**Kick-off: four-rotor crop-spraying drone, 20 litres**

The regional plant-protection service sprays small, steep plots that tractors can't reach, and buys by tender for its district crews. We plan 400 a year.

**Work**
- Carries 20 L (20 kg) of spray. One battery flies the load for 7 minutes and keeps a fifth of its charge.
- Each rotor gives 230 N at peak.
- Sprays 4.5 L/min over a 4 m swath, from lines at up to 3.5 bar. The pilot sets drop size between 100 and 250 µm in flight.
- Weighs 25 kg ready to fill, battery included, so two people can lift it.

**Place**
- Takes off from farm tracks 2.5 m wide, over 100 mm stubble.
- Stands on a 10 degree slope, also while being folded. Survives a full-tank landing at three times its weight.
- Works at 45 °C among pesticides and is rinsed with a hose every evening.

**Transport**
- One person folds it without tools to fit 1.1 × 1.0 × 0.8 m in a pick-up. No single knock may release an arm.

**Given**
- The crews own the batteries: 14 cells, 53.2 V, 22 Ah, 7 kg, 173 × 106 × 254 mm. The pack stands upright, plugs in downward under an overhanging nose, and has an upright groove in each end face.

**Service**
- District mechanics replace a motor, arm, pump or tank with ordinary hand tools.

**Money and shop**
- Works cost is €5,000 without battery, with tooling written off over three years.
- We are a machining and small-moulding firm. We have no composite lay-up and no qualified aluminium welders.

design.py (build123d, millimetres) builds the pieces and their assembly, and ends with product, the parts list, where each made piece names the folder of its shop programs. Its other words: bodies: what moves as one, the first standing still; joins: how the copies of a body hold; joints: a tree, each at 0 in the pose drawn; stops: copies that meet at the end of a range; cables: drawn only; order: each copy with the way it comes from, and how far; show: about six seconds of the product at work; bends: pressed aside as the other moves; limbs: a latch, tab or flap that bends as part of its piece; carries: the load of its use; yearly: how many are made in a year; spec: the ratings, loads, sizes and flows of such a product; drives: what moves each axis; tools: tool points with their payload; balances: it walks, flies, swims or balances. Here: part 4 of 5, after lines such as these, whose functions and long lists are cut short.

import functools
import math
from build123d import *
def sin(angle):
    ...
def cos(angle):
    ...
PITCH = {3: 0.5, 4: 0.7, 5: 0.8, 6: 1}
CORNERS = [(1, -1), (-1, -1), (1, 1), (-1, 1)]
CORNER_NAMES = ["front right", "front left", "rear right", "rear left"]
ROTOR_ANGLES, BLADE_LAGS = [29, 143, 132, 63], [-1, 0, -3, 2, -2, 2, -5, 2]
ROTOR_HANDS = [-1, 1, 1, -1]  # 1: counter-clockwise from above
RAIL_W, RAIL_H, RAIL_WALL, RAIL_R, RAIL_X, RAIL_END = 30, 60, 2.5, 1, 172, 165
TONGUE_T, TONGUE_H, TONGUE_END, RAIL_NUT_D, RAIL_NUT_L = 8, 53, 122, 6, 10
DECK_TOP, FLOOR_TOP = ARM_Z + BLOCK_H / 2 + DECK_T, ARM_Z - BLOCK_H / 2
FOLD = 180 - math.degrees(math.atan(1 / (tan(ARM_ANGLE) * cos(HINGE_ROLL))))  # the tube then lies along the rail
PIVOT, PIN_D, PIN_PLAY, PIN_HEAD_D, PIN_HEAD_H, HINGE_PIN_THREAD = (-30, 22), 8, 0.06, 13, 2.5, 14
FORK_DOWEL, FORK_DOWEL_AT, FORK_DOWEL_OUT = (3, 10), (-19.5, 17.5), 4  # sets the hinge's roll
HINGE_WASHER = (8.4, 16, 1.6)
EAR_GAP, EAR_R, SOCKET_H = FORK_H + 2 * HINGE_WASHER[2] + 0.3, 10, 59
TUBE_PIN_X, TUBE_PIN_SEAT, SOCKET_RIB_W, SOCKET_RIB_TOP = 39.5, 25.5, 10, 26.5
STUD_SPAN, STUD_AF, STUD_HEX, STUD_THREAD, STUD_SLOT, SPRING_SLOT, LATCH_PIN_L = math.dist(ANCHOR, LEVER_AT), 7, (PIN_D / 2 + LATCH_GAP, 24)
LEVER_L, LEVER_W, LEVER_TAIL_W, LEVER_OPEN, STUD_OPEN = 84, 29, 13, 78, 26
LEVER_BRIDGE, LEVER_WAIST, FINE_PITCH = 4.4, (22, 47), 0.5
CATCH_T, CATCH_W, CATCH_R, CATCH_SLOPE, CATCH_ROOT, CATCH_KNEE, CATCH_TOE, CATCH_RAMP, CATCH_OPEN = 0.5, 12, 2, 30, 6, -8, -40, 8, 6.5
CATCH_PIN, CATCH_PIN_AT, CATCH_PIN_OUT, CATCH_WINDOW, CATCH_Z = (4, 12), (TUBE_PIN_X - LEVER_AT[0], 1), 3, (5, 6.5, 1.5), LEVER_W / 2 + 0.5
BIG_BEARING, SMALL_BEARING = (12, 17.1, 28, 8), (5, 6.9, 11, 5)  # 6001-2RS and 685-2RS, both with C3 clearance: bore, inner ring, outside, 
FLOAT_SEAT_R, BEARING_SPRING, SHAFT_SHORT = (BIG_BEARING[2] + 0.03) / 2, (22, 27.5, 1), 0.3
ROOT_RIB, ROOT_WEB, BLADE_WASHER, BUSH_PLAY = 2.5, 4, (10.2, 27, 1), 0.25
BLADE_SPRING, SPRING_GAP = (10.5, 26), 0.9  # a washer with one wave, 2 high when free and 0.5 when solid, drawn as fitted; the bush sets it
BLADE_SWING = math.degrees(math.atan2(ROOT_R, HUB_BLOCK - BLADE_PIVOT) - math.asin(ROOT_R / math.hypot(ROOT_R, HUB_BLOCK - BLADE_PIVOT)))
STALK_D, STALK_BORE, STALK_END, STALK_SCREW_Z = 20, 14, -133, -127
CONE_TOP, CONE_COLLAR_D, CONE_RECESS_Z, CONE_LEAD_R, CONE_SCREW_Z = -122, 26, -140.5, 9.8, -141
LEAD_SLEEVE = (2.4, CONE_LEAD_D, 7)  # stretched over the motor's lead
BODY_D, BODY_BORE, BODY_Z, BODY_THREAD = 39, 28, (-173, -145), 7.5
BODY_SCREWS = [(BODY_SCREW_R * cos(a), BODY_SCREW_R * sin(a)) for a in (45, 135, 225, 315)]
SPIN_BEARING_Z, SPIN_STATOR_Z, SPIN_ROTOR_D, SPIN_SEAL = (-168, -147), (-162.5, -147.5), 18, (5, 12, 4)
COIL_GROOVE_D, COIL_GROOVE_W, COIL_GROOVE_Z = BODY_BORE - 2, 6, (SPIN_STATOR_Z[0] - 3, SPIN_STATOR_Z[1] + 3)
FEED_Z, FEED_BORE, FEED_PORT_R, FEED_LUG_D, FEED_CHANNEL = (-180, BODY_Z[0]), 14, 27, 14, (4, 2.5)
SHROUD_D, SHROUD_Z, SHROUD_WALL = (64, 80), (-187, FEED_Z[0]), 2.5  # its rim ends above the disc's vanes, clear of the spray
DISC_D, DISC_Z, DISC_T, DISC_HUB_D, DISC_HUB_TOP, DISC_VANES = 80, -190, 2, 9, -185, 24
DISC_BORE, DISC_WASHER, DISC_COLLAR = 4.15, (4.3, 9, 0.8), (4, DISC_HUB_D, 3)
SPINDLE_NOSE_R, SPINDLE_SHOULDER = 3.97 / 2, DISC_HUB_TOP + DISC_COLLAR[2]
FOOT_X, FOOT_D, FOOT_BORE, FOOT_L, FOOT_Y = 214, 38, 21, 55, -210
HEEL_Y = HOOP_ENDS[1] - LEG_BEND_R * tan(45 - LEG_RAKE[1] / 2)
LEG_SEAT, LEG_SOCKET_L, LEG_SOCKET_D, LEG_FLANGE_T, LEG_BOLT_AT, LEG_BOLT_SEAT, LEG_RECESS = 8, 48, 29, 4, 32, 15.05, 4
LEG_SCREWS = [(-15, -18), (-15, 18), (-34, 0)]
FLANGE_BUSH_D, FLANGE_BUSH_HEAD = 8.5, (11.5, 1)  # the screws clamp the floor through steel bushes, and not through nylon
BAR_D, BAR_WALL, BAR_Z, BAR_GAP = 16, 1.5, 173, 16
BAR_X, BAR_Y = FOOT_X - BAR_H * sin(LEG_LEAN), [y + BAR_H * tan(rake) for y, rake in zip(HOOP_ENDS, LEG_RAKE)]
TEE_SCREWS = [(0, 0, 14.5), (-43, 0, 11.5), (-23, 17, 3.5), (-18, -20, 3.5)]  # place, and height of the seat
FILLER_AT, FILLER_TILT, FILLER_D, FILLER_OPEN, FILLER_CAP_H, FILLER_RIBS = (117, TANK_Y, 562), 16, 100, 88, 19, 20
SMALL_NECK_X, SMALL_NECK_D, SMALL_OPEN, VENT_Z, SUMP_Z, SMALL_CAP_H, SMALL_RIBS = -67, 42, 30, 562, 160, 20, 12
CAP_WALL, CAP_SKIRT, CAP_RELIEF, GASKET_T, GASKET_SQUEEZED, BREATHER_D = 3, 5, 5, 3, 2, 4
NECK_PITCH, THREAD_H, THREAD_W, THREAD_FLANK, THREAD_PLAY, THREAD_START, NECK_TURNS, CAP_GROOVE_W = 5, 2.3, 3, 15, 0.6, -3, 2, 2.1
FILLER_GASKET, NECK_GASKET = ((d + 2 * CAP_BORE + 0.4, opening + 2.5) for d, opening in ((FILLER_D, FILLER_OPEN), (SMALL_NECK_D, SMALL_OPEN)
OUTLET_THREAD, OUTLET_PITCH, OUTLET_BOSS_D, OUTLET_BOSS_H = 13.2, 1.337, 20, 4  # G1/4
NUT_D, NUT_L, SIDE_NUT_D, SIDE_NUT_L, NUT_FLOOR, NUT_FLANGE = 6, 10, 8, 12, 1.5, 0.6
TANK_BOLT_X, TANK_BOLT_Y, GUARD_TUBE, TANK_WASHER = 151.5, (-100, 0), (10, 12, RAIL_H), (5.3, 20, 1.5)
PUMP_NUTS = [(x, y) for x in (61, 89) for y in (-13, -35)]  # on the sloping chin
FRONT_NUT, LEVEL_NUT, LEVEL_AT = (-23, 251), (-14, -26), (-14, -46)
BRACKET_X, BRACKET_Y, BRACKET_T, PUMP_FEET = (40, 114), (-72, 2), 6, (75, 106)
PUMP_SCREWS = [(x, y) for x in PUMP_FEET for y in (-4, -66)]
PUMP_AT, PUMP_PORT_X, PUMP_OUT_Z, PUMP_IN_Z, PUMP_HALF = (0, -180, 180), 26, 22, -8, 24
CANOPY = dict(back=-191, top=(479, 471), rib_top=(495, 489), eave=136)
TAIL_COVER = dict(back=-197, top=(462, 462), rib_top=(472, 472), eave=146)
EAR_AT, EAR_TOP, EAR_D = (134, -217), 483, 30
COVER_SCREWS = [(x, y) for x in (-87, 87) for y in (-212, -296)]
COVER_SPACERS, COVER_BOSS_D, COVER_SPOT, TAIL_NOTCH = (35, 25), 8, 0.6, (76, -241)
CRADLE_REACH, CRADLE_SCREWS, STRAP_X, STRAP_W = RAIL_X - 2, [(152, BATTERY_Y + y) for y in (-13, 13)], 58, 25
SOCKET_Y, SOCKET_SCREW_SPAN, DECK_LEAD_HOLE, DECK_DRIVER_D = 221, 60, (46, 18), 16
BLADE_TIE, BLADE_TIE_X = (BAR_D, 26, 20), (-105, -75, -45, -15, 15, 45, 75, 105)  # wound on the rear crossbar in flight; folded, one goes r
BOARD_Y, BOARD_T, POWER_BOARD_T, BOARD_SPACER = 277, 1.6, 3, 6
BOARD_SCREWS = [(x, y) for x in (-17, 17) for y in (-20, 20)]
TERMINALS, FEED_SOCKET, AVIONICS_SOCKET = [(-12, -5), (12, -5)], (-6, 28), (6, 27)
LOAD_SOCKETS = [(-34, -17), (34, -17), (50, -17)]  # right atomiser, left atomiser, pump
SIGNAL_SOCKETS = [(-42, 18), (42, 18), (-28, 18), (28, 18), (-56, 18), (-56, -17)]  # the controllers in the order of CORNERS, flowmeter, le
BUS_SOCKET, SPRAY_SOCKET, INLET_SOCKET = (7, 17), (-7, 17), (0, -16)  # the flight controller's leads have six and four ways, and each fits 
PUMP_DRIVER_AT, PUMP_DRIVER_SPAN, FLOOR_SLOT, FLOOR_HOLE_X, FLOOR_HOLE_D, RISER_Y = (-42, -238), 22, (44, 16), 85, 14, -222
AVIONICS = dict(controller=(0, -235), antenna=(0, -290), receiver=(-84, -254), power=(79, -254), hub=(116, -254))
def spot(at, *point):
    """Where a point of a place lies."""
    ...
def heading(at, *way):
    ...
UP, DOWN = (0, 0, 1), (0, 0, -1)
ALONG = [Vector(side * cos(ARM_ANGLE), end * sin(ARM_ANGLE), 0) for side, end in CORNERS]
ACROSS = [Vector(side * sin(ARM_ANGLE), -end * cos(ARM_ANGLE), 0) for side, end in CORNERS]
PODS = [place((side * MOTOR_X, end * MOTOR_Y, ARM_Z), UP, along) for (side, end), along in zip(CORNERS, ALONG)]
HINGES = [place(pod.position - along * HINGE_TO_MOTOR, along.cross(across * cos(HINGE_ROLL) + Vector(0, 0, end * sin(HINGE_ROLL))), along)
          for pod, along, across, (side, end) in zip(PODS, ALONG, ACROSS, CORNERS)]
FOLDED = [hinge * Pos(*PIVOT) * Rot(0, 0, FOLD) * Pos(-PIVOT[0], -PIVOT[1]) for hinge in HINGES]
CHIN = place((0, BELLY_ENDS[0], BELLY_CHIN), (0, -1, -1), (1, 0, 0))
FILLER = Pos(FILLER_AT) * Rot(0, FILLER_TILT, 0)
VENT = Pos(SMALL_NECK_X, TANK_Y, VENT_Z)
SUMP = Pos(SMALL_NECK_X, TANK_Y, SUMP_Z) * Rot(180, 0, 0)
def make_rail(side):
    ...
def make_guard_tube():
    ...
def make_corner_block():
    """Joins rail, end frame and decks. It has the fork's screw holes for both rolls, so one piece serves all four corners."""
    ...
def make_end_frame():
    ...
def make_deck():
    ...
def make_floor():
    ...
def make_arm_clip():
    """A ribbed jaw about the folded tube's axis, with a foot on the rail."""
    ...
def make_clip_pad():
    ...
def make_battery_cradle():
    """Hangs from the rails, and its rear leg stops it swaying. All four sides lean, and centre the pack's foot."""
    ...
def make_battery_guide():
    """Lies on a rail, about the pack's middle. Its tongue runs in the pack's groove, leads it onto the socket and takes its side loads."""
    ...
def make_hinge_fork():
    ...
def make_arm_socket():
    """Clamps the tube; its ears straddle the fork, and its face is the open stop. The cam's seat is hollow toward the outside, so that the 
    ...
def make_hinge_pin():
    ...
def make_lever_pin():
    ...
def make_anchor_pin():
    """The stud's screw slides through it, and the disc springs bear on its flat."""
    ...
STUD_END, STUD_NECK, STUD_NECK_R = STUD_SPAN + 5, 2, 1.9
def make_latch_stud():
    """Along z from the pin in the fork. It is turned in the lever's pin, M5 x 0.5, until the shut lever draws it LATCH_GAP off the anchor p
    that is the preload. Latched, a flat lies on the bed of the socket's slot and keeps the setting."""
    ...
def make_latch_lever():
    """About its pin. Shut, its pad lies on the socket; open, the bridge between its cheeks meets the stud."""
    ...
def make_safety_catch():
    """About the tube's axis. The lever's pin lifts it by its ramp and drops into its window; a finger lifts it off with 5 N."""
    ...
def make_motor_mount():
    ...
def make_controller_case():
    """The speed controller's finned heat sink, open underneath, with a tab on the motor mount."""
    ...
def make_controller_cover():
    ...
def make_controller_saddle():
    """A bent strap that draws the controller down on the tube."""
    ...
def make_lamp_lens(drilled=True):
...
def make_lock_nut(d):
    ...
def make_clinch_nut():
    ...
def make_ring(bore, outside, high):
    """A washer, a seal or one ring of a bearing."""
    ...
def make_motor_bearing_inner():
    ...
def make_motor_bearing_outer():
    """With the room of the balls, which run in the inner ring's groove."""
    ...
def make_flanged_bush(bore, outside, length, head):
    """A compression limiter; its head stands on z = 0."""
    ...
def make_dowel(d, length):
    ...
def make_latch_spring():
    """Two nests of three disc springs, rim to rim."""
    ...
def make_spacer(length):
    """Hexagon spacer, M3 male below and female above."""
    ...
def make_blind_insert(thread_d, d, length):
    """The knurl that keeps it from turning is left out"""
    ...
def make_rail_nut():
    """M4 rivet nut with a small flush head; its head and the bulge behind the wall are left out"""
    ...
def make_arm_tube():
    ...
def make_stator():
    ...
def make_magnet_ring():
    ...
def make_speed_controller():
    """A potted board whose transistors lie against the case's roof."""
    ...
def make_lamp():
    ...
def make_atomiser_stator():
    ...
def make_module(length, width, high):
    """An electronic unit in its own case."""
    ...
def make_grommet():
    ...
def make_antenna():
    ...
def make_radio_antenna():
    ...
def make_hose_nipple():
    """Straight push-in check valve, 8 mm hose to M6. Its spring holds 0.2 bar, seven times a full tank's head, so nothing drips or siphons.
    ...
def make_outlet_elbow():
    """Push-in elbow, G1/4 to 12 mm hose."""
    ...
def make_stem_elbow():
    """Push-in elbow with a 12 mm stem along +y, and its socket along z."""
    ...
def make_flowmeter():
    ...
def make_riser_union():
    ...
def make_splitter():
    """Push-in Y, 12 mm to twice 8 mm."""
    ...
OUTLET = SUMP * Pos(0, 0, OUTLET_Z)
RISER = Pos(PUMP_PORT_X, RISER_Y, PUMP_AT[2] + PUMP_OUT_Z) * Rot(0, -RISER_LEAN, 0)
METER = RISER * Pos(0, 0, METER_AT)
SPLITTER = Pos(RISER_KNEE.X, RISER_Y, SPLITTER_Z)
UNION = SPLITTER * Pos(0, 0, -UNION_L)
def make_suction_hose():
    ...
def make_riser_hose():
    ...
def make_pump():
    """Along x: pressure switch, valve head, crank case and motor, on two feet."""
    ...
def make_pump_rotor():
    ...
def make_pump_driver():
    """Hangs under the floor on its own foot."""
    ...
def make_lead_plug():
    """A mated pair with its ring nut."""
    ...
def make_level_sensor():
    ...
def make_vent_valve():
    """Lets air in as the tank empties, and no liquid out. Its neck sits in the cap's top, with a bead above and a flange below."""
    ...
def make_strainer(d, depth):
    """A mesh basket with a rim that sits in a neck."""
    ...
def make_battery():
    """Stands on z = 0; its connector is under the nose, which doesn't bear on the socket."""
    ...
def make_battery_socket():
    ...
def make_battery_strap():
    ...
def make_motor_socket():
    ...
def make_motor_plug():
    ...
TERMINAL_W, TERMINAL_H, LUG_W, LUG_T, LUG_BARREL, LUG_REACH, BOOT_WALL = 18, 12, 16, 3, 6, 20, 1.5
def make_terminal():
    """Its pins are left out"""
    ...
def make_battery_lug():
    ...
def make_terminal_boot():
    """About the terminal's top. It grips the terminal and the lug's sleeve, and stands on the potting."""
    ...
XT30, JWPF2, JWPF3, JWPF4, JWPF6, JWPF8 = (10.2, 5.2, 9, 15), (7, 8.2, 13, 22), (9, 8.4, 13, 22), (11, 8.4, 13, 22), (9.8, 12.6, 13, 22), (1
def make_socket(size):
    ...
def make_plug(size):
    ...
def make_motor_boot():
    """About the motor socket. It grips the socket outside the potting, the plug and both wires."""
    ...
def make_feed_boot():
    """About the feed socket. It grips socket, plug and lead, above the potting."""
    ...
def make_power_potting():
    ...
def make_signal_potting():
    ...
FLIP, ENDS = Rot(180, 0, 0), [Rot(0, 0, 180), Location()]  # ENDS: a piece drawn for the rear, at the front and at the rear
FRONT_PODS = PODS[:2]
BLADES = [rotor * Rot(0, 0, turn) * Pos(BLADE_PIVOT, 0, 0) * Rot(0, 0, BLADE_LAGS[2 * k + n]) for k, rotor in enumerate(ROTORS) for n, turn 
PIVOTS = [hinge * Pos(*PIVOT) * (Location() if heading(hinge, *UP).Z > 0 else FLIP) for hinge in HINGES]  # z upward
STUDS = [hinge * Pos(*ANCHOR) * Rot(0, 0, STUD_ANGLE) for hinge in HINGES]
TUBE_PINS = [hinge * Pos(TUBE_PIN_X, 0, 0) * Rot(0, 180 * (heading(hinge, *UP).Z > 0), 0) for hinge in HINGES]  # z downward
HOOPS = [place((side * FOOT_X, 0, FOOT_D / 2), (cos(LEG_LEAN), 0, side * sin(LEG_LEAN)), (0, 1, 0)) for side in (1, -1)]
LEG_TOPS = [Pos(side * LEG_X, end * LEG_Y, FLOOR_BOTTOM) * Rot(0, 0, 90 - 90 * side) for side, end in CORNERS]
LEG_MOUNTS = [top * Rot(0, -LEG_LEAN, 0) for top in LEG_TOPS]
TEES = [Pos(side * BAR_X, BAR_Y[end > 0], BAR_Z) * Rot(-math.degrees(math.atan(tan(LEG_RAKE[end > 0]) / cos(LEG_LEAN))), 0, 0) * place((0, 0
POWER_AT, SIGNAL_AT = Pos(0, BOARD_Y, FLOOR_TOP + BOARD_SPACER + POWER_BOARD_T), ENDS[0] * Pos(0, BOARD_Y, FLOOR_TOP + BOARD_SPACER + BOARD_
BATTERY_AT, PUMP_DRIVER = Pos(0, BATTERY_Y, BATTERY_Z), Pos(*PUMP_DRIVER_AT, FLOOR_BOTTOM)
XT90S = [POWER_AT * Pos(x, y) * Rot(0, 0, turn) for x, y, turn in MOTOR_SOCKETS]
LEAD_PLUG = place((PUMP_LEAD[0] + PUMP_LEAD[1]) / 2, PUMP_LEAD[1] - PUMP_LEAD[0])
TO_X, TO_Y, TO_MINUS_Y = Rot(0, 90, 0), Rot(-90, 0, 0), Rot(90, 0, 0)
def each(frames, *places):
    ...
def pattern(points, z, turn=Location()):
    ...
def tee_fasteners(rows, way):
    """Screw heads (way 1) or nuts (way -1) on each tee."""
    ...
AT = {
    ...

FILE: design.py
    "Stalk screw": each(FRONT_PODS, Pos(0, CONE_COLLAR_D / 2, STALK_SCREW_Z) * TO_Y),
    "Stalk nut": each(FRONT_PODS, Pos(0, -CONE_COLLAR_D / 2, STALK_SCREW_Z) * TO_MINUS_Y),
    "Cone screw": each(FRONT_PODS, *pattern(BODY_SCREWS, CONE_SCREW_Z)),
    "Atomiser body": FRONT_PODS,
    "Atomiser stator": FRONT_PODS,
    "Atomiser magnet": each(FRONT_PODS, Pos(0, 0, SPIN_STATOR_Z[0])),
    "Atomiser spindle": FRONT_PODS,
    "Spindle bearing outer": each(FRONT_PODS, Pos(0, 0, SPIN_BEARING_Z[0]), Pos(0, 0, SPIN_BEARING_Z[1] + SMALL_BEARING[3]) * FLIP),
    "Lip seal": each(FRONT_PODS, Pos(0, 0, BODY_Z[0] + SPIN_SEAL[2]) * FLIP),
    "Feed ring": FRONT_PODS,
    "Hose nipple": each(FRONT_PODS, Pos(FEED_PORT_R, 0, FEED_Z[1])),
    "Disc shroud": FRONT_PODS,
    "Shroud screw": each(FRONT_PODS, *pattern(BODY_SCREWS, SHROUD_Z[1] - SHROUD_WALL, FLIP)),
    "Atomiser disc": FRONT_PODS,
    "Disc nut": each(FRONT_PODS, Pos(0, 0, DISC_Z - DISC_T - DISC_WASHER[2]) * FLIP),
    "Disc collar": each(FRONT_PODS, Pos(0, 0, SPINDLE_SHOULDER) * FLIP),
    "Disc washer": each(FRONT_PODS, Pos(0, 0, DISC_Z - DISC_T) * FLIP),
    "Lead sleeve": each(FRONT_PODS, Pos(CONE_LEAD_R, 0, COIL_GROOVE_Z[1])),
    "Leg hoop": HOOPS,
    "Foot sleeve": each(HOOPS, Pos(FOOT_Y, 0, 0) * TO_X),
    "Heel sleeve": each(HOOPS, Pos(HEEL_Y, 0, 0) * Rot(-90, 0, 0)),
    "Leg mount": LEG_MOUNTS,
    "Flange bush": each(LEG_TOPS, *pattern(LEG_SCREWS, -LEG_FLANGE_T, FLIP)),
    "Leg mount screw": each(LEG_TOPS, *pattern(LEG_SCREWS, -LEG_FLANGE_T - FLANGE_BUSH_HEAD[1], FLIP)),
    "Leg bolt": each(LEG_MOUNTS, Pos(0, LEG_BOLT_SEAT, -LEG_BOLT_AT) * TO_Y),
    "Leg nut": each(LEG_MOUNTS, Pos(0, -LEG_BOLT_SEAT, -LEG_BOLT_AT) * TO_MINUS_Y),
    "Crossbar": [Pos(0, 0, BAR_Z) * Pos(0, y, 0) * Location((0, 0, 0), tee.orientation) for y, tee in zip(BAR_Y, TEES[::2])],
    "Blade tie": [Pos(x - BLADE_TIE[2] / 2, BAR_Y[1], BAR_Z) * TO_X for x in BLADE_TIE_X],
    "Right tee half": TEES,
    "Left tee half": each(TEES, FLIP),
    "Tee leg screw": tee_fasteners(TEE_SCREWS[:1], 1),
    "Tee bar screw": tee_fasteners(TEE_SCREWS[1:2], 1),
    "Tee web screw": tee_fasteners(TEE_SCREWS[2:], 1),
    "Tee nut": tee_fasteners(TEE_SCREWS, -1),
    "Tank": [Location()],
    "Side nut": TANK_NUTS,
    "Guard tube": TANK_NUTS,
    "Tank washer": each(TANK_NUTS, Pos(0, 0, RAIL_H)),
    "Tank screw": each(TANK_NUTS, Pos(0, 0, RAIL_H + TANK_WASHER[2])),
    "Sealed nut": CHIN_NUTS,
    "Filler screen": [FILLER],
    "Filler gasket": [FILLER * Pos(0, 0, (GASKET_SQUEEZED - GASKET_T) / 2)],
    "Filler cap": [FILLER],
    "Neck gasket": each([VENT, SUMP], Pos(0, 0, (GASKET_SQUEEZED - GASKET_T) / 2)),
    "Vent cap": [VENT],
    "Vent valve": [VENT],
    "Sump strainer": [SUMP],
    "Sump cap": [SUMP],
    "Outlet elbow": [OUTLET],
    "Suction hose": [Location()],
    "Pump bracket": [CHIN],
    "Bracket screw": each([CHIN], *pattern(PUMP_NUTS, BRACKET_T)),
    "Pump": [Pos(PUMP_AT)],
    "Pump screw": each([CHIN], *pattern(PUMP_SCREWS, BRACKET_T + 3)),
    "Stem elbow": [RISER],
    "Flowmeter": [METER],
    "Riser hose": [Location()],
    "Riser union": [UNION],
    "Lead plug": [LEAD_PLUG],
    "Splitter": [SPLITTER],
    "Level sensor": [CHIN * Pos(*LEVEL_AT)],
    "Sensor screw": [CHIN * Pos(*LEVEL_NUT, 2)],
    "Pump driver": [PUMP_DRIVER],
    "Driver screw": each([PUMP_DRIVER], *[Pos(side * PUMP_DRIVER_SPAN / 2, 0, -2) * FLIP for side in (1, -1)]),
    "Board spacer": each(ENDS, *[Pos(x, BOARD_Y + y, FLOOR_TOP) for x, y in BOARD_SCREWS]),
    "Board screw": each([SIGNAL_AT, POWER_AT], *pattern(BOARD_SCREWS, 0)),
    "Power board": [POWER_AT * Pos(0, 0, -POWER_BOARD_T)],
    "Motor socket": XT90S,
    "Terminal": each([POWER_AT], *pattern(TERMINALS, 0)),
    "Battery lug": each([POWER_AT], *pattern(TERMINALS, TERMINAL_H)),
    "Terminal screw": each([POWER_AT], *pattern(TERMINALS, TERMINAL_H + LUG_T)),
    "Avionics socket": [POWER_AT * Pos(*AVIONICS_SOCKET)],
    "Feed socket": [SIGNAL_AT * Pos(*INLET_SOCKET), POWER_AT * Pos(*FEED_SOCKET)],
    "Signal board": [SIGNAL_AT * Pos(0, 0, -BOARD_T)],
    "Load socket": each([SIGNAL_AT], *pattern(LOAD_SOCKETS, 0)),
    "Signal socket": each([SIGNAL_AT], *pattern(SIGNAL_SOCKETS, 0)),
    "Bus socket": [SIGNAL_AT * Pos(*BUS_SOCKET)],
    "Spray socket": [SIGNAL_AT * Pos(*SPRAY_SOCKET)],
    "Flight controller": [Pos(*AVIONICS["controller"], DECK_TOP)],
    "Satellite antenna": [Pos(*AVIONICS["antenna"], DECK_TOP)],
    "Receiver": [Pos(*AVIONICS["receiver"], DECK_TOP)],
    "Radio antenna": [Pos(side * EAR_AT[0], EAR_AT[1], DECK_TOP) for side in (1, -1)],
    "Power module": [Pos(*AVIONICS["power"], DECK_TOP)],
    "CAN hub": [Pos(*AVIONICS["hub"], DECK_TOP)],
    "Battery socket": [Pos(0, SOCKET_Y, DECK_TOP)],
    "Battery socket screw": [Pos(side * SOCKET_SCREW_SPAN / 2, SOCKET_Y, DECK_TOP + 3) for side in (1, -1)],
    "Canopy spacer": pattern(COVER_SCREWS, DECK_TOP),
    "Tail spacer": each(ENDS[:1], *pattern(COVER_SCREWS, DECK_TOP)),
    "Canopy": [Location()],
    "Tail cover": ENDS[:1],
    "Cover screw": [end * Pos(x, y, roof_height(sizes, y) - COVER_SPOT) for end, sizes in zip(ENDS[::-1], (CANOPY, TAIL_COVER)) for x, y in COVER_SCREWS],
    "Battery": [BATTERY_AT],
    "Battery strap": [BATTERY_AT * Pos(side * STRAP_X, 0, 0) for side in (1, -1)],
}
# Inner rings stand with their outer rings, plugs with their sockets, resin with its board.
for twin, mate in {"Motor bearing inner": "Motor bearing outer", "Spindle bearing inner": "Spindle bearing outer", "Pump rotor": "Pump", "Motor plug": "Motor socket",
                   "Feed plug": "Feed socket", "Load plug": "Load socket", "Signal plug": "Signal socket", "Bus plug": "Bus socket", "Avionics plug": "Avionics socket",
                   "Spray plug": "Spray socket", "Terminal boot": "Battery lug", "Motor boot": "Motor socket", "Feed boot": "Feed socket", "Power potting": "Power board", "Signal potting": "Signal board"}.items():
    AT[twin] = AT[mate]


def placed(name, piece):
    return [at * piece for at in AT[name]]


if __name__ == "__main__":
    assembly = Compound(children=[
        *placed("Right rail", make_rail(1)),  # Right rail
        *placed("Left rail", make_rail(-1)),  # Left rail
        *placed("Corner block", make_corner_block()),  # Corner block
        *placed("Rail screw", make_button_screw(5, 10)),  # Rail screw
        *placed("End frame", make_end_frame()),  # End frame
        *placed("End frame screw", make_button_screw(5, 12)),  # End frame screw
        *placed("Deck", make_deck()),  # Deck
        *placed("Deck screw", make_button_screw(5, 12)),  # Deck screw
        *placed("Floor", make_floor()),  # Floor
        *placed("Grommet", make_grommet()),  # Grommet
        *placed("Arm clip", make_arm_clip()),  # Arm clip
        *placed("Clip pad", make_clip_pad()),  # Clip pad
        *placed("Rail nut", make_rail_nut()),  # Rail nut
        *placed("Clip screw", make_button_screw(4, 14)),  # Clip screw
        *placed("Battery cradle", make_battery_cradle()),  # Battery cradle
        *placed("Battery guide", make_battery_guide()),  # Battery guide
        *placed("Cradle screw", make_button_screw(4, 16)),  # Cradle screw
        *placed("Cradle leg screw", make_button_screw(4, 8)),  # Cradle leg screw
        *placed("Hinge fork", make_hinge_fork()),  # Hinge fork
        *placed("Fork screw", make_cap_screw(5, 30)),  # Fork screw
        *placed("Fork dowel", make_dowel(*FORK_DOWEL)),  # Fork dowel
        *placed("Arm socket", make_arm_socket()),  # Arm socket
        *placed("Socket screw", make_cap_screw(4, 18)),  # Socket screw
        *placed("Tube screw", make_button_screw(4, 8)),  # Tube screw
        *placed("Hinge pin", make_hinge_pin()),  # Hinge pin
        *placed("Hinge screw", make_button_screw(6, 12)),  # Hinge screw
        *placed("Hinge washer", make_ring(*HINGE_WASHER)),  # Hinge washer
        *placed("Anchor pin", make_anchor_pin()),  # Anchor pin
        *placed("Lever pin", make_lever_pin()),  # Lever pin
        *placed("Latch stud", make_latch_stud()),  # Latch stud
        *placed("Latch lever", make_latch_lever()),  # Latch lever
        *placed("Latch spring", make_latch_spring()),  # Latch spring
        *placed("Latch screw", make_cap_screw(4, 18)),  # Latch screw
        *placed("Safety catch", make_safety_catch()),  # Safety catch
        *placed("Catch pin", make_dowel(*CATCH_PIN)),  # Catch pin
        *placed("Arm tube", make_arm_tube()),  # Arm tube
        *placed("Motor mount", make_motor_mount()),  # Motor mount
        *placed("Mount screw", make_cap_screw(4, 25)),  # Mount screw
        *placed("Band screw", make_button_screw(3, 6)),  # Band screw
        *placed("Controller case", make_controller_case()),  # Controller case
        *placed("Speed controller", make_speed_controller()),  # Speed controller
        *placed("Controller cover", make_controller_cover()),  # Controller cover
        *placed("Cover nut", make_clinch_nut()),  # Cover nut
        *placed("Case screw", make_button_screw(3, 35)),  # Case screw
        *placed("Tab screw", make_button_screw(4, 14)),  # Tab screw
        *placed("Controller saddle", make_controller_saddle()),  # Controller saddle
        *placed("Saddle screw", make_button_screw(3, 6)),  # Saddle screw
        *placed("Lamp lens", make_lamp_lens()),  # Lamp lens
        *placed("Lamp", make_lamp()),  # Lamp
        *placed("Lens screw", make_button_screw(3, 10)),  # Lens screw
        *placed("Motor base", make_motor_base()),  # Motor base
        *placed("Motor screw", make_cap_screw(4, 18)),  # Motor screw
        *placed("Stator", make_stator()),  # Stator
        *placed("Motor bearing outer", make_motor_bearing_outer()),  # Motor bearing outer
        *placed("Motor bearing inner", make_motor_bearing_inner()),  # Motor bearing inner
        *placed("Bearing spring", make_ring(*BEARING_SPRING)),  # Bearing spring
        *placed("Bearing spacer", make_bearing_spacer()),  # Bearing spacer
        *placed("Motor shaft", make_motor_shaft()),  # Motor shaft
        *placed("Shaft retainer", make_shaft_retainer()),  # Shaft retainer
        *placed("Retainer screw", make_button_screw(5, 10)),  # Retainer screw
        *placed("Motor bell", make_motor_bell()),  # Motor bell
        *placed("Flux ring", make_flux_ring()),  # Flux ring
        *placed("Magnet ring", make_magnet_ring()),  # Magnet ring
        *placed("Blade clamp", make_blade_clamp()),  # Blade clamp
        *placed("Clamp screw", make_cap_screw(4, 12)),  # Clamp screw
        *placed("Blade bush", make_blade_bush()),  # Blade bush
        *placed("Blade washer", make_ring(*BLADE_WASHER)),  # Blade washer
        *placed("Blade CCW", make_blade(1)),  # Blade CCW
        *placed("Blade CW", make_blade(-1)),  # Blade CW
        *placed("Blade spring", make_ring(*BLADE_SPRING, SPRING_GAP)),  # Blade spring
        *placed("Blade strap", make_blade_strap()),  # Blade strap
        *placed("Blade bolt", make_cap_screw(6, 25)),  # Blade bolt
        *placed("Driver box", make_driver_box()),  # Driver box
        *placed("Box screw", make_button_screw(3, 10)),  # Box screw
        *placed("Atomiser driver", make_module(30, 24, 9)),  # Atomiser driver
        *placed("Atomiser stalk", make_atomiser_stalk()),  # Atomiser stalk
        *placed("Flange screw", make_tapping_screw(13)),  # Flange screw
        *placed("Atomiser cone", make_atomiser_cone()),  # Atomiser cone
        *placed("Lead sleeve", make_ring(*LEAD_SLEEVE)),  # Lead sleeve
        *placed("Stalk screw", make_button_screw(3, 30)),  # Stalk screw
        *placed("Stalk nut", make_lock_nut(3)),  # Stalk nut
        *placed("Cone screw", make_cap_screw(3, 10)),  # Cone screw
        *placed("Atomiser body", make_atomiser_body()),  # Atomiser body
        *placed("Atomiser stator", make_atomiser_stator()),  # Atomiser stator
        *placed("Atomiser magnet", make_ring(6.65, SPIN_ROTOR_D, SPIN_STATOR_Z[1] - SPIN_STATOR_Z[0])),  # Atomiser magnet
        *placed("Atomiser spindle", make_atomiser_spindle()),  # Atomiser spindle
        *placed("Spindle bearing outer", make_ring(SMALL_BEARING[1] + 0.1, *SMALL_BEARING[2:])),  # Spindle bearing outer
        *placed("Spindle bearing inner", make_ring(*SMALL_BEARING[:2], SMALL_BEARING[3])),  # Spindle bearing inner
        *placed("Lip seal", make_ring(*SPIN_SEAL)),  # Lip seal
        *placed("Feed ring", make_feed_ring()),  # Feed ring
        *placed("Hose nipple", make_hose_nipple()),  # Hose nipple
        *placed("Disc shroud", make_disc_shroud()),  # Disc shroud
        *placed("Shroud screw", make_button_screw(3, 16)),  # Shroud screw
        *placed("Atomiser disc", make_atomiser_disc()),  # Atomiser disc
        *placed("Disc collar", make_disc_collar()),  # Disc collar
        *placed("Disc washer", make_ring(*DISC_WASHER)),  # Disc washer
        *placed("Disc nut", make_lock_nut(4)),  # Disc nut
        *placed("Leg hoop", make_leg_hoop()),  # Leg hoop
        *placed("Foot sleeve", make_foot_sleeve()),  # Foot sleeve
        *placed("Heel sleeve", make_heel_sleeve()),  # Heel sleeve
        *placed("Leg mount", make_leg_mount()),  # Leg mount
        *placed("Flange bush", make_flanged_bush(5.3, FLANGE_BUSH_D + 0.06, LEG_FLANGE_T, FLANGE_BUSH_HEAD)),  # Flange bush
        *placed("Leg mount screw", make_button_screw(5, 16)),  # Leg mount screw
        *placed("Leg bolt", make_cap_screw(4, 35)),  # Leg bolt
        *placed("Leg nut", make_lock_nut(4)),  # Leg nut
        *placed("Crossbar", make_crossbar()),  # Crossbar
        *placed("Blade tie", make_ring(*BLADE_TIE)),  # Blade tie
        *placed("Right tee half", make_tee_half(1)),  # Right tee half
        *placed("Left tee half", make_tee_half(-1)),  # Left tee half
        *placed("Tee leg screw", make_button_screw(3, 35)),  # Tee leg screw
        *placed("Tee bar screw", make_button_screw(3, 30)),  # Tee bar screw
        *placed("Tee web screw", make_button_screw(3, 12)),  # Tee web screw
        *placed("Tee nut", make_lock_nut(3)),  # Tee nut
        *placed("Tank", make_tank()),  # Tank
        *placed("Side nut", make_blind_insert(5, SIDE_NUT_D, SIDE_NUT_L)),  # Side nut
        *placed("Guard tube", make_guard_tube()),  # Guard tube
        *placed("Tank washer", make_ring(*TANK_WASHER)),  # Tank washer
        *placed("Tank screw", make_cap_screw(5, 70)),  # Tank screw
        *placed("Sealed nut", make_blind_insert(4, NUT_D, NUT_L)),  # Sealed nut
        *placed("Filler screen", make_strainer(FILLER_OPEN, 45)),  # Filler screen
        *placed("Filler gasket", make_gasket(*FILLER_GASKET)),  # Filler gasket
        *placed("Filler cap", make_filler_cap()),  # Filler cap
        *placed("Neck gasket", make_gasket(*NECK_GASKET)),  # Neck gasket
        *placed("Vent cap", make_vent_cap()),  # Vent cap
        *placed("Vent valve", make_vent_valve()),  # Vent valve
        *placed("Sump strainer", make_strainer(SMALL_OPEN, 22)),  # Sump strainer
        *placed("Sump cap", make_sump_cap()),  # Sump cap
        *placed("Outlet elbow", make_outlet_elbow()),  # Outlet elbow
        *placed("Suction hose", make_suction_hose()),  # Suction hose
        *placed("Pump bracket", make_pump_bracket()),  # Pump bracket
        *placed("Bracket screw", make_button_screw(4, 12)),  # Bracket screw
        *placed("Pump", make_pump()),  # Pump
        *placed("Pump rotor", make_pump_rotor()),  # Pump rotor
        *placed("Pump screw", make_button_screw(4, 8)),  # Pump screw
        *placed("Stem elbow", make_stem_elbow()),  # Stem elbow
        *placed("Flowmeter", make_flowmeter()),  # Flowmeter
        *placed("Riser hose", make_riser_hose()),  # Riser hose
        *placed("Riser union", make_riser_union()),  # Riser union
        *placed("Lead plug", make_lead_plug()),  # Lead plug
        *placed("Splitter", make_splitter()),  # Splitter
        *placed("Level sensor", make_level_sensor()),  # Level sensor
        *placed("Sensor screw", make_button_screw(4, 8)),  # Sensor screw
        *placed("Pump driver", make_pump_driver()),  # Pump driver
        *placed("Driver screw", make_button_screw(3, 5)),  # Driver screw
        *placed("Board spacer", make_spacer(BOARD_SPACER)),  # Board spacer
        *placed("Board screw", make_button_screw(3, 6)),  # Board screw
        *placed("Power board", make_power_board()),  # Power board
        *placed("Motor socket", make_motor_socket()),  # Motor socket
        *placed("Motor plug", make_motor_plug()),  # Motor plug
        *placed("Motor boot", make_motor_boot()),  # Motor boot
        *placed("Terminal", make_terminal()),  # Terminal
        *placed("Battery lug", make_battery_lug()),  # Battery lug
        *placed("Terminal screw", make_button_screw(8, 12)),  # Terminal screw
        *placed("Terminal boot", make_terminal_boot()),  # Terminal boot
        *placed("Avionics socket", make_socket(JWPF2)),  # Avionics socket
        *placed("Avionics plug", make_plug(JWPF2)),  # Avionics plug
        *placed("Power potting", make_power_potting()),  # Power potting
        *placed("Feed socket", make_socket(XT30)),  # Feed socket
        *placed("Feed plug", make_plug(XT30)),  # Feed plug
        *placed("Feed boot", make_feed_boot()),  # Feed boot
        *placed("Signal board", make_signal_board()),  # Signal board
        *placed("Load socket", make_socket(JWPF8)),  # Load socket
        *placed("Load plug", make_plug(JWPF8)),  # Load plug
        *placed("Signal socket", make_socket(JWPF3)),  # Signal socket
        *placed("Signal plug", make_plug(JWPF3)),  # Signal plug
        *placed("Bus socket", make_socket(JWPF6)),  # Bus socket
        *placed("Bus plug", make_plug(JWPF6)),  # Bus plug
        *placed("Spray socket", make_socket(JWPF4)),  # Spray socket
        *placed("Spray plug", make_plug(JWPF4)),  # Spray plug
        *placed("Signal potting", make_signal_potting()),  # Signal potting
        *placed("Flight controller", make_module(73, 46, 18)),  # Flight controller
        *placed("Satellite antenna", make_antenna()),  # Satellite antenna
        *placed("Receiver", make_module(41, 51, 13)),  # Receiver
        *placed("Radio antenna", make_radio_antenna()),  # Radio antenna
        *placed("Power module", make_module(35, 53, 14)),  # Power module
        *placed("CAN hub", make_module(24, 44, 10)),  # CAN hub
        *placed("Battery socket", make_battery_socket()),  # Battery socket
        *placed("Battery socket screw", make_button_screw(3, 6)),  # Battery socket screw
        *placed("Canopy spacer", make_spacer(COVER_SPACERS[0])),  # Canopy spacer
        *placed("Tail spacer", make_spacer(COVER_SPACERS[1])),  # Tail spacer
        *placed("Canopy", make_canopy()),  # Canopy
        *placed("Tail cover", make_tail_cover()),  # Tail cover
        *placed("Cover screw", make_button_screw(3, 20)),  # Cover screw
        *placed("Battery", make_battery()),  # Battery
        *placed("Battery strap", make_battery_strap()),  # Battery strap
    ])


# ---------------------------------------------------------------- the product

def of(name, k=None, among=4):
    """The names of a piece's copies: all, or the share of corner k."""
    names = [f"{name}-{n + 1}" for n in range(len(AT[name]))]
    share = len(names) // among
    return names if k is None else names[k * share:(k + 1) * share]


def one(name, k=0, among=4):
    return of(name, k, among)[0] if len(AT[name]) >= among else f"{name}-{k + 1}"


def blades_of(k):
    name = "Blade CCW" if ROTOR_HANDS[k] > 0 else "Blade CW"
    return of(name, ROTOR_HANDS[:k].count(ROTOR_HANDS[k]), 2)


def xyz(vector):
    return [round(v, 4) for v in Vector(vector)]


def thread(d, pitch, start, end, male=False):
    return {"male": male, "d": d, "pitch": pitch, "from": xyz(start), "to": xyz(end)}


def tapped_thread(d, at, way, depth):
    return thread(d, PITCH[d], at, Vector(at) + Vector(way) * depth)


def made(name, material, finish, **more):
    return {name: {"folder": name.lower().replace(" ", "_"), "material": material, "finish": finish, **more}}


def bought(name, what, finish, grams, material="ABS", **more):
    return {name: {"bought": what, "finish": finish, "material": material, "grams": grams, **more}}


ALLOY, PROFILE, SHEET, NYLON, STAINLESS = "aluminium 6061-T6", "aluminium 6063-T6", "aluminium 5052-H32", "PA6-GF30", "stainless steel 303"
PIN_STEEL, PLATED = "alloy steel 42CrMo4", "nickel"  # quenched and tempered as sold
BLACK, BLACK_PLASTIC, ORANGE = "#26282a anodised aluminium", "#232426 plastic", "#ff7f0e plastic"


def spacer_threads(length):
    return [thread(3, 0.5, (0, 0, 0), (0, 0, -4), True), tapped_thread(3, (0, 0, length), DOWN, min(length - 0.7, 16))]

STANDARD = {
    "Rail screw": "ISO7380 M5x10", "End frame screw": "ISO7380 M5x12", "Deck screw": "ISO7380 M5x12", "Clip screw": "ISO7380 M4x14",
    "Cradle screw": "ISO7380 M4x16", "Fork screw": "ISO4762 M5x30", "Socket screw": "ISO4762 M4x18", "Hinge screw": "ISO7380 M6x12",
    "Mount screw": "ISO4762 M4x25", "Case screw": "ISO7380 M3x35 A2", "Tab screw": "ISO7380 M4x14", "Saddle screw": "ISO7380 M3x6 A2",
    "Lens screw": "ISO7380 M3x10 A2", "Motor screw": "ISO4762 M4x18", "Retainer screw": "ISO7380 M5x10", "Clamp screw": "ISO4762 M4x12",
    "Box screw": "ISO7380 M3x10", "Flange screw": "TAPPING 2.9x13", "Stalk screw": "ISO7380 M3x30",
    "Stalk nut": "ISO10511 M3", "Cone screw": "ISO4762 M3x10", "Shroud screw": "ISO7380 M3x16 A2", "Disc nut": "ISO10511 M4",
    "Leg mount screw": "ISO7380 M5x16", "Leg bolt": "ISO4762 M4x35", "Leg nut": "ISO10511 M4", "Tee leg screw": "ISO7380 M3x35",
    "Tee bar screw": "ISO7380 M3x30 A2", "Tee web screw": "ISO7380 M3x12 A2", "Tee nut": "ISO10511 M3", "Tank screw": "ISO4762 M5x70 A2",
    "Bracket screw": "ISO7380 M4x12 A2", "Pump screw": "ISO7380 M4x8 A2", "Sensor screw": "ISO7380 M4x8 A2", "Driver screw": "ISO7380 M3x5",
    "Board screw": "ISO7380 M3x6", "Battery socket screw": "ISO7380 M3x6", "Cover screw": "ISO7380 M3x20 A2",
    "Fork dowel": "ISO2338 3x10", "Tube screw": "ISO7380 M4x8 A2", "Latch screw": "ISO4762 M4x18", "Catch pin": "ISO2338 4x12",
    "Band screw": "ISO7380 M3x6 A2", "Cover nut": "CLINCH M3", "Cradle leg screw": "ISO7380 M4x8 A2", "Terminal screw": "ISO7380 M8x12",
    "Disc washer": "ISO7089 M4",
    "Hinge washer": "NYLON M8", "Motor bearing outer": "BEARING 6001", "Motor bearing inner": "BEARING 6001", "Spindle bearing outer": "BEARING 685", "Spindle bearing inner": "BEARING 685"}
MOTOR_NAME, SPIN_MOTOR_NAME = "frameless brushless motor 9620, 100 rpm/V 53 V 4000 W", "frameless brushless motor 2815, 16000 rpm 53 V 170 W"
PUMP_NAME = "diaphragm pump with brushless motor and sprung valves, 5 L/min 0.35 MPa 53 V 60 W"

PIECES = {
    **made("Right rail", PROFILE, BLACK), **made("Left rail", PROFILE, BLACK), **made("Corner block", ALLOY, BLACK),
    **made("End frame", SHEET, BLACK), **made("Deck", SHEET, BLACK), **made("Floor", SHEET, BLACK), **made("Battery cradle", SHEET, BLACK),
    **made("Arm clip", "PA6", BLACK_PLASTIC), **made("Clip pad", "rubber EPDM", "black rubber"), **made("Hinge fork", ALLOY, BLACK), **made("Arm socket", ALLOY, BLACK),
    **made("Hinge pin", PIN_STEEL, PLATED), **made("Latch lever", ALLOY, "#4a4d4f anodised aluminium"),
    **made("Anchor pin", PIN_STEEL, PLATED), **made("Safety catch", "stainless spring steel 301", "stainless steel", flexible=True),
    **made("Lever pin", PIN_STEEL, PLATED, threads=[thread(5, FINE_PITCH, (-PIN_D / 2, 0, 0), (PIN_D / 2, 0, 0))]),
    **made("Latch stud", PIN_STEEL, PLATED, threads=[tapped_thread(4, (0, 0, STUD_HEX[0]), UP, STUD_THREAD), thread(5, FINE_PITCH, (0, 0, STUD_END), (0, 0, STUD_HEX[1] + STUD_NECK), True)]),
    **made("Motor mount", ALLOY, BLACK), **made("Controller case", ALLOY, BLACK), **made("Controller cover", SHEET, BLACK), **made("Controller saddle", SHEET, BLACK),
    **made("Lamp lens", "PC", "#e6e8e6 plastic"), **made("Motor base", ALLOY, BLACK), **made("Motor shaft", STAINLESS, "stainless steel"),
    **made("Shaft retainer", "stainless steel 304", "stainless steel"), **made("Motor bell", ALLOY, BLACK), **made("Flux ring", "mild steel S235", "#26282a paint"),
    **made("Blade clamp", ALLOY, BLACK), **made("Blade strap", SHEET, BLACK), **made("Blade bush", STAINLESS, "stainless steel"),
    **made("Blade CCW", NYLON, "#3a3a38 plastic"), **made("Blade CW", NYLON, "#3a3a38 plastic"),
    **made("Bearing spacer", STAINLESS, "stainless steel"), **made("Disc collar", STAINLESS, "stainless steel"), **made("Guard tube", PROFILE, BLACK), **made("Battery guide", SHEET, BLACK),
    **made("Driver box", NYLON, BLACK_PLASTIC), **made("Atomiser stalk", NYLON, BLACK_PLASTIC), **made("Atomiser cone", ALLOY, BLACK),
    **made("Atomiser body", ALLOY, "aluminium"), **made("Feed ring", ALLOY, "aluminium"), **made("Atomiser spindle", STAINLESS, "stainless steel"),
    **made("Disc shroud", NYLON, "#3a3c3c plastic"), **made("Atomiser disc", NYLON, BLACK_PLASTIC),
    **made("Leg hoop", ALLOY, BLACK), **made("Crossbar", PROFILE, BLACK), **made("Foot sleeve", "rubber EPDM", "black rubber"), **made("Heel sleeve", "rubber EPDM", "black rubber"),
    **made("Leg mount", NYLON, BLACK_PLASTIC), **made("Right tee half", NYLON, BLACK_PLASTIC), **made("Left tee half", NYLON, BLACK_PLASTIC),
    **made("Tank", "HDPE", "#e9e9e6 plastic"),
    **made("Filler cap", "PP", BLACK_PLASTIC), **made("Vent cap", "PP", BLACK_PLASTIC), **made("Sump cap", "PP", "#e9e9e6 plastic"),
    **made("Pump bracket", SHEET, BLACK), **made("Filler gasket", "foam", "black rubber"), **made("Neck gasket", "foam", "black rubber"),  # closed-cell EPDM
    **made("Canopy", "ASA", ORANGE), **made("Tail cover", "ASA", ORANGE), **made("Power board", "FR4", "green plastic"), **made("Signal board", "FR4", "green plastic"),
    **{name: {"bought": what} for name, what in STANDARD.items()},
    **{name: {"bought": what, "finish": "stainless steel"} for name, what in STANDARD.items() if what.endswith("A2")},
    "Blade bolt": {"bought": "ISO4762 M6x25", "finish": "zinc steel"},
    **bought("Arm tube", "carbon fibre tube 40 x 36, cut and drilled", "#2e3032 plastic", 205, "carbon fibre"),
    **bought("Latch spring", "six disc springs DIN 2093 12 x 4.2 x 0.6, stainless, 1.1 kN as fitted", "stainless steel", 3, "stainless spring steel 301"),
    **bought("Stator", MOTOR_NAME, "copper", 590, "copper"),
    **bought("Magnet ring", MOTOR_NAME, "steel", 68, "steel"),
    **bought("Bearing spring", "wave washer for a 28 mm bearing, 0.3 thick, 2.5 high when free, 60 N as fitted", "steel", 0.5, "spring steel"),
    **bought("Speed controller", "potted sensorless speed controller 53 V 120 A", "#1d4d33 plastic", 75),
    **bought("Rail nut", "rivet nut M4 with small head", "stainless steel", 1, "stainless steel 304", threads=[tapped_thread(4, (0, 0, 0), DOWN, RAIL_NUT_L)]),
    **bought("Grommet", "rubber grommet 11 x 14 x 3", "black rubber", 1, "rubber EPDM"),
    **bought("Flange bush", "knurled compression limiter with head, M5 x 4", "stainless steel", 1.7, STAINLESS),
    **bought("Lamp", "LED navigation lamp 5 V 1 W", "white plastic", 2),
    **bought("Blade washer", "acetal friction washer 10 x 27 x 1", "#55585a plastic", 1, "acetal (POM)"),
    **bought("Blade spring", "stainless wave washer 10.5 x 26, one wave, 0.5 thick, 2 high when free, 95 N as fitted", "stainless steel", 1.8, "stainless spring steel 301"),
    **bought("Atomiser stator", SPIN_MOTOR_NAME, "copper", 41, "copper"),
    **bought("Atomiser magnet", SPIN_MOTOR_NAME, "steel", 24, "steel"),
    **bought("Atomiser driver", "potted sensorless speed controller 53 V 10 A", "#1d4d33 plastic", 12),
    **bought("Lead sleeve", "silicone sleeve 2 x 4, cut", "white plastic", 0.1, "silicone"),
    **bought("Lip seal", "rotary lip seal 5 x 12 x 4 FKM", "black rubber", 1, "rubber FKM"),
    **bought("Hose nipple", "push-in anti-drip check valve 8 mm to M6, opens at 0.2 bar, with captive FKM seal", "stainless steel", 8, "stainless steel 304", threads=[thread(6, 1, (0, 0, 0), (0, 0, -4), True)]),
    **bought("Side nut", "blind knurled and flanged mould-in insert M5", "brass", 3.4, "brass C360", threads=[tapped_thread(5, (0, 0, 0), DOWN, SIDE_NUT_L - NUT_FLOOR)]),
    **bought("Sealed nut", "blind knurled and flanged mould-in insert M4", "brass", 1.5, "brass C360", threads=[tapped_thread(4, (0, 0, 0), DOWN, NUT_L - NUT_FLOOR)]),
    **bought("Tank washer", "penny washer 5.3 x 20 x 1.5", "stainless steel", 3.4, "stainless steel 304"),
    **bought("Filler screen", "filler basket strainer 88 mm, 30 mesh", "white plastic", 15, "PP"),
    **bought("Vent valve", "duckbill vent valve for a 4 mm hole", "black rubber", 0.2, "rubber EPDM"),
    **bought("Sump strainer", "suction strainer 30 mm, 50 mesh", "white plastic", 3, "PP"),
    **bought("Outlet elbow", "swivelling push-in elbow 12 mm to G1/4, with captive seal", BLACK_PLASTIC, 22, "acetal (POM)", threads=[thread(OUTLET_THREAD, OUTLET_PITCH, (0, 0, 0), (0, 0, -6.5), True)]),
    **bought("Stem elbow", "push-in stem elbow 12 mm", BLACK_PLASTIC, 14, "acetal (POM)"),
    **bought("Riser union", "push-in stem union 12 mm", "white plastic", 4, "acetal (POM)"),
    **bought("Lead plug", "sealed keyed in-line plug and socket on the cable, 3 ways 5 A", BLACK_PLASTIC, 3, "PA6"),
    **bought("Splitter", "push-in Y 12 mm to 2 x 8 mm", BLACK_PLASTIC, 16, "acetal (POM)"),
    **bought("Suction hose", "polyurethane hose 12 x 8", "clear", 14, "TPU"), **bought("Riser hose", "polyurethane hose 12 x 8", "clear", 4, "TPU"),
    **bought("Pump", PUMP_NAME, BLACK_PLASTIC, 310, NYLON), **bought("Pump rotor", PUMP_NAME, "steel", 80, "steel"),
    **bought("Pump driver", "potted pump speed controller 53 V 3 A", BLACK_PLASTIC, 28),
    **bought("Flowmeter", "turbine flowmeter 0.3 to 10 L/min 5 V", BLACK_PLASTIC, 40, "acetal (POM)"),
    **bought("Level sensor", "capacitive level sensor 5 V", "white plastic", 10),
    **bought("Board spacer", "hexagon spacer M3 x 6 male-female", "stainless steel", 1, "stainless steel 304", threads=spacer_threads(BOARD_SPACER)),
    **bought("Canopy spacer", "hexagon spacer M3 x 35 male-female", "aluminium", 2.4, ALLOY, threads=spacer_threads(COVER_SPACERS[0])),
    **bought("Tail spacer", "hexagon spacer M3 x 25 male-female", "aluminium", 1.7, ALLOY, threads=spacer_threads(COVER_SPACERS[1])),
    **bought("Motor socket", "XT90PW-M connector, 30 A steady and 90 A peak", "#f0a818 plastic", 9, "PA6"), **bought("Motor plug", "XT90-F plug, 40 A steady and 90 A peak", "#f0a818 plastic", 8, "PA6"),
    **bought("Feed socket", "XT30UPB connector, 15 A steady and 30 A peak", "#f0a818 plastic", 1, "PA6"), **bought("Feed plug", "XT30U plug, 15 A steady and 30 A peak", "#f0a818 plastic", 1, "PA6"),
    **{name: entry for kind, ways in (("Avionics", 2), ("Signal", 3), ("Spray", 4), ("Bus", 6), ("Load", 8)) for half, sold_as in (("socket", "header"), ("plug", "plug"))
       for name, entry in bought(f"{kind} {half}", f"sealed JST JWPF {sold_as}, IPX7, {ways} ways of 3 A", "white plastic", ways / 4, "PA6").items()},
    **bought("Terminal", "board power terminal M8, 49 pins, 400 A", "brass", 28, "brass C360", threads=[thread(8, 1.25, (0, 0, TERMINAL_H), (0, 0, 1))]),
    **bought("Battery lug", "pressed M8 end of an insulated flat copper braid, 50 mm2", "copper", 14, "copper"),
    **bought("Terminal boot", "silicone terminal boot", "black rubber", 2, "silicone"),
    **bought("Motor boot", "silicone boot for a mated XT90 pair", "black rubber", 2, "silicone"), **bought("Feed boot", "silicone boot for a mated XT30 pair", "black rubber", 0.5, "silicone"),
    **bought("Power potting", "heat-conducting silicone potting resin", "black rubber", 40, "silicone"), **bought("Signal potting", "heat-conducting silicone potting resin", "black rubber", 70, "silicone"),
    **bought("Radio antenna", "stub antenna 2.4 GHz with coaxial lead and adhesive foot", BLACK_PLASTIC, 5),
    **bought("Flight controller", "sealed agricultural flight controller with gyros and barometer, 5 V 5 W", BLACK, 90),
    **bought("Satellite antenna", "sealed satellite receiver with compass, 5 V", BLACK_PLASTIC, 45), **bought("Receiver", "sealed radio receiver and telemetry 2.4 GHz, 12 V", BLACK, 40),
    **bought("Power module", "potted power module 53 V to 12 V 3 A and 5 V 3 A, with voltage sensing", BLACK, 45), **bought("CAN hub", "sealed CAN hub, 4 ports 12 V", BLACK, 20),
    **bought("Battery socket", "sealed anti-spark blade connector 60 V 400 A, its insert floats 1 mm", BLACK_PLASTIC, 85, NYLON),
    **bought("Battery", "plug-in lithium battery pack in a hard case, 14S 53.2 V 22 Ah 25C, with protection board and thermistor", "#35383b plastic", 7000),
    **bought("Battery strap", "webbing strap 25 mm with cam buckle", "black fabric", 30, "fabric", flexible=True),
    **bought("Blade tie", "hook-and-loop strap 20 x 400", "black fabric", 4, "fabric", flexible=True),
}

ARM_PIECES = ["Arm socket", "Socket screw", "Tube screw", "Safety catch", "Hinge pin", "Hinge screw", "Arm tube", "Motor mount", "Mount screw", "Controller case", "Speed controller", "Controller cover", "Case screw",
              "Tab screw", "Controller saddle", "Saddle screw", "Lamp lens", "Lamp", "Lens screw", "Motor base", "Motor screw", "Stator", "Motor bearing outer",
              "Bearing spring", "Band screw", "Cover nut"]
ROTOR_PIECES = ["Motor bell", "Motor bearing inner", "Bearing spacer", "Motor shaft", "Shaft retainer", "Retainer screw", "Flux ring", "Magnet ring", "Blade clamp", "Clamp screw", "Blade bush",
                "Blade washer", "Blade spring", "Blade strap", "Blade bolt"]
ATOMISER_PIECES = ["Driver box", "Box screw", "Atomiser driver", "Atomiser stalk", "Flange screw", "Atomiser cone", "Lead sleeve", "Stalk screw", "Stalk nut", "Cone screw", "Atomiser body", "Atomiser stator",
                   "Spindle bearing outer", "Lip seal", "Feed ring", "Hose nipple", "Disc shroud", "Shroud screw"]
DISC_PIECES = ["Atomiser spindle", "Atomiser magnet", "Spindle bearing inner", "Disc collar", "Atomiser disc", "Disc washer", "Disc nut"]

BODIES, JOINTS, LIMBS, STOPS, DRIVES = {"frame": ["Right rail-1"]}, [], [], [], []
STOWED = [{} for _ in CORNERS]  # each propeller parked and folded along its arm, a little outward
BLADE_SPLAY = 25
for k, corner in enumerate(CORNER_NAMES):
    toward = -ALONG[k] * cos(BLADE_SPLAY) - ACROSS[k] * sin(BLADE_SPLAY)
    parked = (math.degrees(math.atan2(toward.Y, toward.X)) - 90 - ROTOR_ANGLES[k]) % 360
    STOWED[k] = {f"{corner} rotor": round(parked, 1), f"{corner} blade 1": 90 - BLADE_LAGS[2 * k], f"{corner} blade 2": -90 - BLADE_LAGS[2 * k + 1]}
UNLATCHED = [{f"{corner} lever": -LEVER_OPEN, f"{corner} stud": -STUD_OPEN} for corner in CORNER_NAMES]


def hinge(name, on, at, **more):
    JOINTS.append({"name": name, "type": "hinge", "on": on, "moves": name, "at": xyz(at.position), "axis": xyz(heading(at, *UP)), **more})


for k, corner in enumerate(CORNER_NAMES):
    arm, rotor, stud, lever, catch = (f"{corner} {part}" for part in ("arm", "rotor", "stud", "lever", "catch"))
    latch = [one("Latch lever", k), one("Arm socket", k)]
    BODIES[arm] = [c for name in ARM_PIECES for c in of(name, k)] + [c for name in ATOMISER_PIECES for c in of(name, k, 2)]
    BODIES[stud] = [one(name, k) for name in ("Latch stud", "Anchor pin", "Lever pin", "Latch spring", "Latch screw")]
    BODIES[lever] = [one("Latch lever", k), one("Catch pin", k)]
    BODIES[rotor] = [c for name in ROTOR_PIECES for c in of(name, k)]
    hinge(arm, "frame", HINGES[k] * Pos(*PIVOT), range=[0, round(FOLD, 2)], after={**STOWED[k], **UNLATCHED[k]}, holds_by=latch)
    hinge(stud, "frame", STUDS[k], range=[-STUD_OPEN, 0], after={lever: -LEVER_OPEN}, holds_by=latch)
    hinge(lever, stud, AT["Latch lever"][k], range=[-LEVER_OPEN, 0], after={catch: CATCH_OPEN}, holds_by=latch)
    LIMBS.append({"name": catch, "of": one("Safety catch", k), "box": [[-CATCH_W, CATCH_TOE - CATCH_RAMP - 1, 0], [CATCH_W, -CATCH_ROOT, SOCKET_H / 2]],
                  "at": xyz(spot(TUBE_PINS[k], 0, -CATCH_ROOT, TUBE_PIN_SEAT)), "axis": xyz(heading(TUBE_PINS[k], -1, 0, 0)), "range": [0, CATCH_OPEN]})
    hinge(rotor, arm, PODS[k])
    STOPS += [{"joint": arm, "at": 0, "between": [one("Arm socket", k), one("Hinge fork", k)]}, {"joint": arm, "at": round(FOLD, 2), "between": [one("Arm tube", k), one("Arm clip", k)]},
              {"joint": lever, "at": 0, "between": latch}, {"joint": lever, "at": -LEVER_OPEN, "between": [one("Latch lever", k), one("Latch stud", k)]}]
    # A propeller lifts 118 N at 3,070 rpm and 4.3 N m, which hovers with a full tank, and 230 N at 4,300 rpm and 8.4 N m.
    DRIVES.append({"joint": rotor, "by": [one("Stator", k), one("Magnet ring", k)], "rated": 4.5, "peak": 9, "speed": 4300 * 6})
    for n, blade in enumerate(blades_of(k)):
        BODIES[f"{corner} blade {n + 1}"] = [blade]
        hinge(f"{corner} blade {n + 1}", rotor, BLADES[2 * k + n], range=[round(way * BLADE_SWING - BLADE_LAGS[2 * k + n], 1) for way in (-1, 1)],
              holds_by=[of("Blade washer", k)[2 * n + 1], blade])
    if k < len(FRONT_PODS):
        BODIES[f"{corner} disc"] = [c for name in DISC_PIECES for c in of(name, k, 2)]
        hinge(f"{corner} disc", arm, PODS[k])
        # Throwing off 2.5 L/min takes 0.1 N m at 14,000 rpm; at 16,000 rpm the disc takes 2.2 L/min.
        DRIVES.append({"joint": f"{corner} disc", "by": [one("Atomiser stator", k), one("Atomiser magnet", k)], "rated": 0.1, "peak": 0.2, "speed": 16000 * 6})
CAPS = [("Filler cap-1", "Filler gasket-1"), ("Vent cap-1", "Neck gasket-1"), ("Sump cap-1", "Neck gasket-2")]
for (cap, gasket), mouth in zip(CAPS, (FILLER, VENT)):
    name = cap[:-2].lower()
    BODIES[name] = [cap, gasket]
    hinge(name, "frame", mouth, type="screw", pitch=NECK_PITCH, range=[0, 360 * (NECK_TURNS + 1)], comes_out=True, holds_by=[gasket, "Tank-1"])
BODIES["vent cap"].append("Vent valve-1")
BODIES["pump"] = ["Pump rotor-1"]
hinge("pump", "frame", Pos(PUMP_AT) * TO_X)
DRIVES.append({"joint": "pump", "by": ["Pump-1", "Pump rotor-1"], "rated": 0.16, "peak": 0.3, "speed": 3500 * 6})


def joined(name, to, how):
    """Joins each copy of a piece to the copy of the other that it belongs with."""
    return [[copy, of(to)[n * len(AT[to]) // len(AT[name])], how] for n, copy in enumerate(of(name))]


JOINS = [join for pair in [
    ("Fork dowel", "Hinge fork", "press"), ("Catch pin", "Latch lever", "press"), ("Cover nut", "Controller cover", "press"), ("Flange bush", "Leg mount", "press"),
    ("Arm socket", "Arm tube", "clamp"), ("Motor mount", "Arm tube", "clamp"), ("Speed controller", "Controller case", "glue"), ("Lamp", "Lamp lens", "glue"),
    ("Stator", "Motor base", "glue"), ("Motor bearing inner", "Motor shaft", "press"), ("Motor shaft", "Motor bell", "press"),
    ("Flux ring", "Motor bell", "glue"), ("Magnet ring", "Flux ring", "glue"), ("Atomiser driver", "Atomiser stalk", "glue"), ("Atomiser stator", "Atomiser body", "glue"),
    ("Atomiser magnet", "Atomiser spindle", "glue"), ("Spindle bearing inner", "Atomiser spindle", "press"), ("Lip seal", "Atomiser body", "press"),
    ("Lead sleeve", "Atomiser cone", "glue"), ("Clip pad", "Arm clip", "glue"), ("Foot sleeve", "Leg hoop", "press"), ("Heel sleeve", "Leg hoop", "press"),
    ("Grommet", "Floor", "snap"), ("Vent valve", "Vent cap", "snap"),
    ("Motor socket", "Power board", "solder"), ("Avionics socket", "Power board", "solder"), ("Power potting", "Power board", "glue"), ("Signal potting", "Signal board", "glue"),
    ("Terminal", "Power board", "solder"), ("Terminal boot", "Terminal", "press"), ("Motor boot", "Motor plug", "press"), ("Feed boot", "Feed plug", "press"),
    ("Load socket", "Signal board", "solder"), ("Signal socket", "Signal board", "solder"), ("Bus socket", "Signal board", "solder"), ("Spray socket", "Signal board", "solder"),
    # Flange sealant on both faces of the feed ring; the screws carry the load
    ("Feed ring", "Atomiser body", "glue"), ("Disc shroud", "Feed ring", "glue"),
    # Medium threadlocker; the other screws in metal threads have it too and are not listed
    ("Retainer screw", "Motor shaft", "glue"), ("Clamp screw", "Motor bell", "glue"), ("Blade bolt", "Blade clamp", "glue"), ("Motor screw", "Motor base", "glue"), ("Hinge screw", "Hinge pin", "glue"),
    ("Latch screw", "Latch stud", "glue"),
    # Push-in fittings: a collet grips, an O-ring seals, and both let go by hand
    ("Suction hose", "Outlet elbow", "press"), ("Suction hose", "Pump", "press"), ("Stem elbow", "Pump", "press"), ("Flowmeter", "Stem elbow", "press"),
    ("Riser hose", "Flowmeter", "press"), ("Riser union", "Riser hose", "press"), ("Splitter", "Riser union", "press"),
    # Plugs hold by their sprung contacts and latches, and pull out by hand
    ("Motor plug", "Motor socket", "press"), ("Feed plug", "Feed socket", "press"), ("Load plug", "Load socket", "press"), ("Signal plug", "Signal socket", "press"), ("Bus plug", "Bus socket", "press"),
    ("Spray plug", "Spray socket", "press"), ("Avionics plug", "Avionics socket", "press"),
    # Double-sided foam pads, which damp vibration and peel off
    ("Flight controller", "Deck", "glue"), ("Satellite antenna", "Deck", "glue"), ("Receiver", "Deck", "glue"), ("Power module", "Deck", "glue"), ("CAN hub", "Deck", "glue"),
    # Round pack and cradle, drawn tight by a cam buckle
    ("Battery strap", "Battery", "tie")] for join in joined(*pair)]
JOINS += [[copy, rail, how] for n, rail in enumerate(("Right rail-1", "Left rail-1")) for name, how in (("Rail nut", "crimp"), ("Guard tube", "glue")) for copy in of(name, n, 2)]
JOINS += [[gasket, cap, "press"] for cap, gasket in CAPS] + [["Filler screen-1", "Tank-1", "rests"]]
JOINS += [[tie, "Crossbar-2", "tie"] for tie in of("Blade tie")] + [[antenna, "Deck-1", "glue"] for antenna in of("Radio antenna")]
JOINS += [["Feed socket-1", "Signal board-1", "solder"], ["Feed socket-2", "Power board-1", "solder"]]
JOINS += [[of("Motor bearing outer", k)[1], one("Motor base", k), "press"] for k in range(4)]
# The spindle's lower bearing is pressed into the body; the upper one slides into the cone, in retaining compound.
JOINS += [[bearing, one(seat, k), how] for k in range(2) for bearing, seat, how in zip(of("Spindle bearing outer", k, 2), ("Atomiser body", "Atomiser cone"), ("press", "glue"))]


# ---------------------------------------------------------------- order of assembly

def put(names, way=UP, travel=60):
    return [{"put": [names] if isinstance(names, str) else list(names), "from": xyz(way), "travel": travel}]


def fit(names, travel=45):
    """Each copy comes in along its own z; those that come the same way share a step."""
    ways = {}
    for name in names:
        piece, _, number = name.rpartition("-")
        ways.setdefault(tuple(round(v, 3) + 0 for v in heading(AT[piece][int(number) - 1], *UP)), []).append(name)
    return [step for way, together in ways.items() for step in put(together, heading(AT[together[0].rpartition("-")[0]][int(together[0].rpartition("-")[2]) - 1], *UP), travel)]


def first(name):
    return [{"put": [name]}]


def group(name, steps, way=UP, travel=80):
    return [{"group": name, "steps": steps}] + put("@" + name, way, travel)


def bearings(name, k, among):
    """Both rings of each of two bearings."""
    return list(zip(of(name + " outer", k, among), of(name + " inner", k, among)))


def side_steps(side, rail):
    corners = [k for k, corner in enumerate(CORNERS) if corner[0] == side]
    return (first(rail) + fit(of("Rail nut", side < 0, 2), 20) + fit(of("Guard tube", side < 0, 2), 70) + [step for k in corners for step in put(of("Corner block", k), (0, CORNERS[k][1], 0))]
            + fit([c for k in corners for c in of("Rail screw", k)]))


def motor_steps(k):
    """The bell is balanced with its shaft and magnets, to G6.3, by putty under its lid. Each bearing is pressed by its tight ring: the lower inner ring is backed from below."""
    upper, lower = bearings("Motor bearing", k, 4)
    bell = (first(one("Motor bell", k)) + put(of("Motor shaft", k)) + put(of("Flux ring", k), DOWN) + put(of("Magnet ring", k), DOWN) + put(upper, DOWN)
            + put(of("Bearing spacer", k), DOWN))
    return (first(one("Motor base", k)) + put(lower, DOWN) + put(of("Bearing spring", k)) + put(of("Stator", k)) + group(f"bell {k + 1}", bell)
            + fit(of("Shaft retainer", k)) + fit(of("Retainer screw", k)))
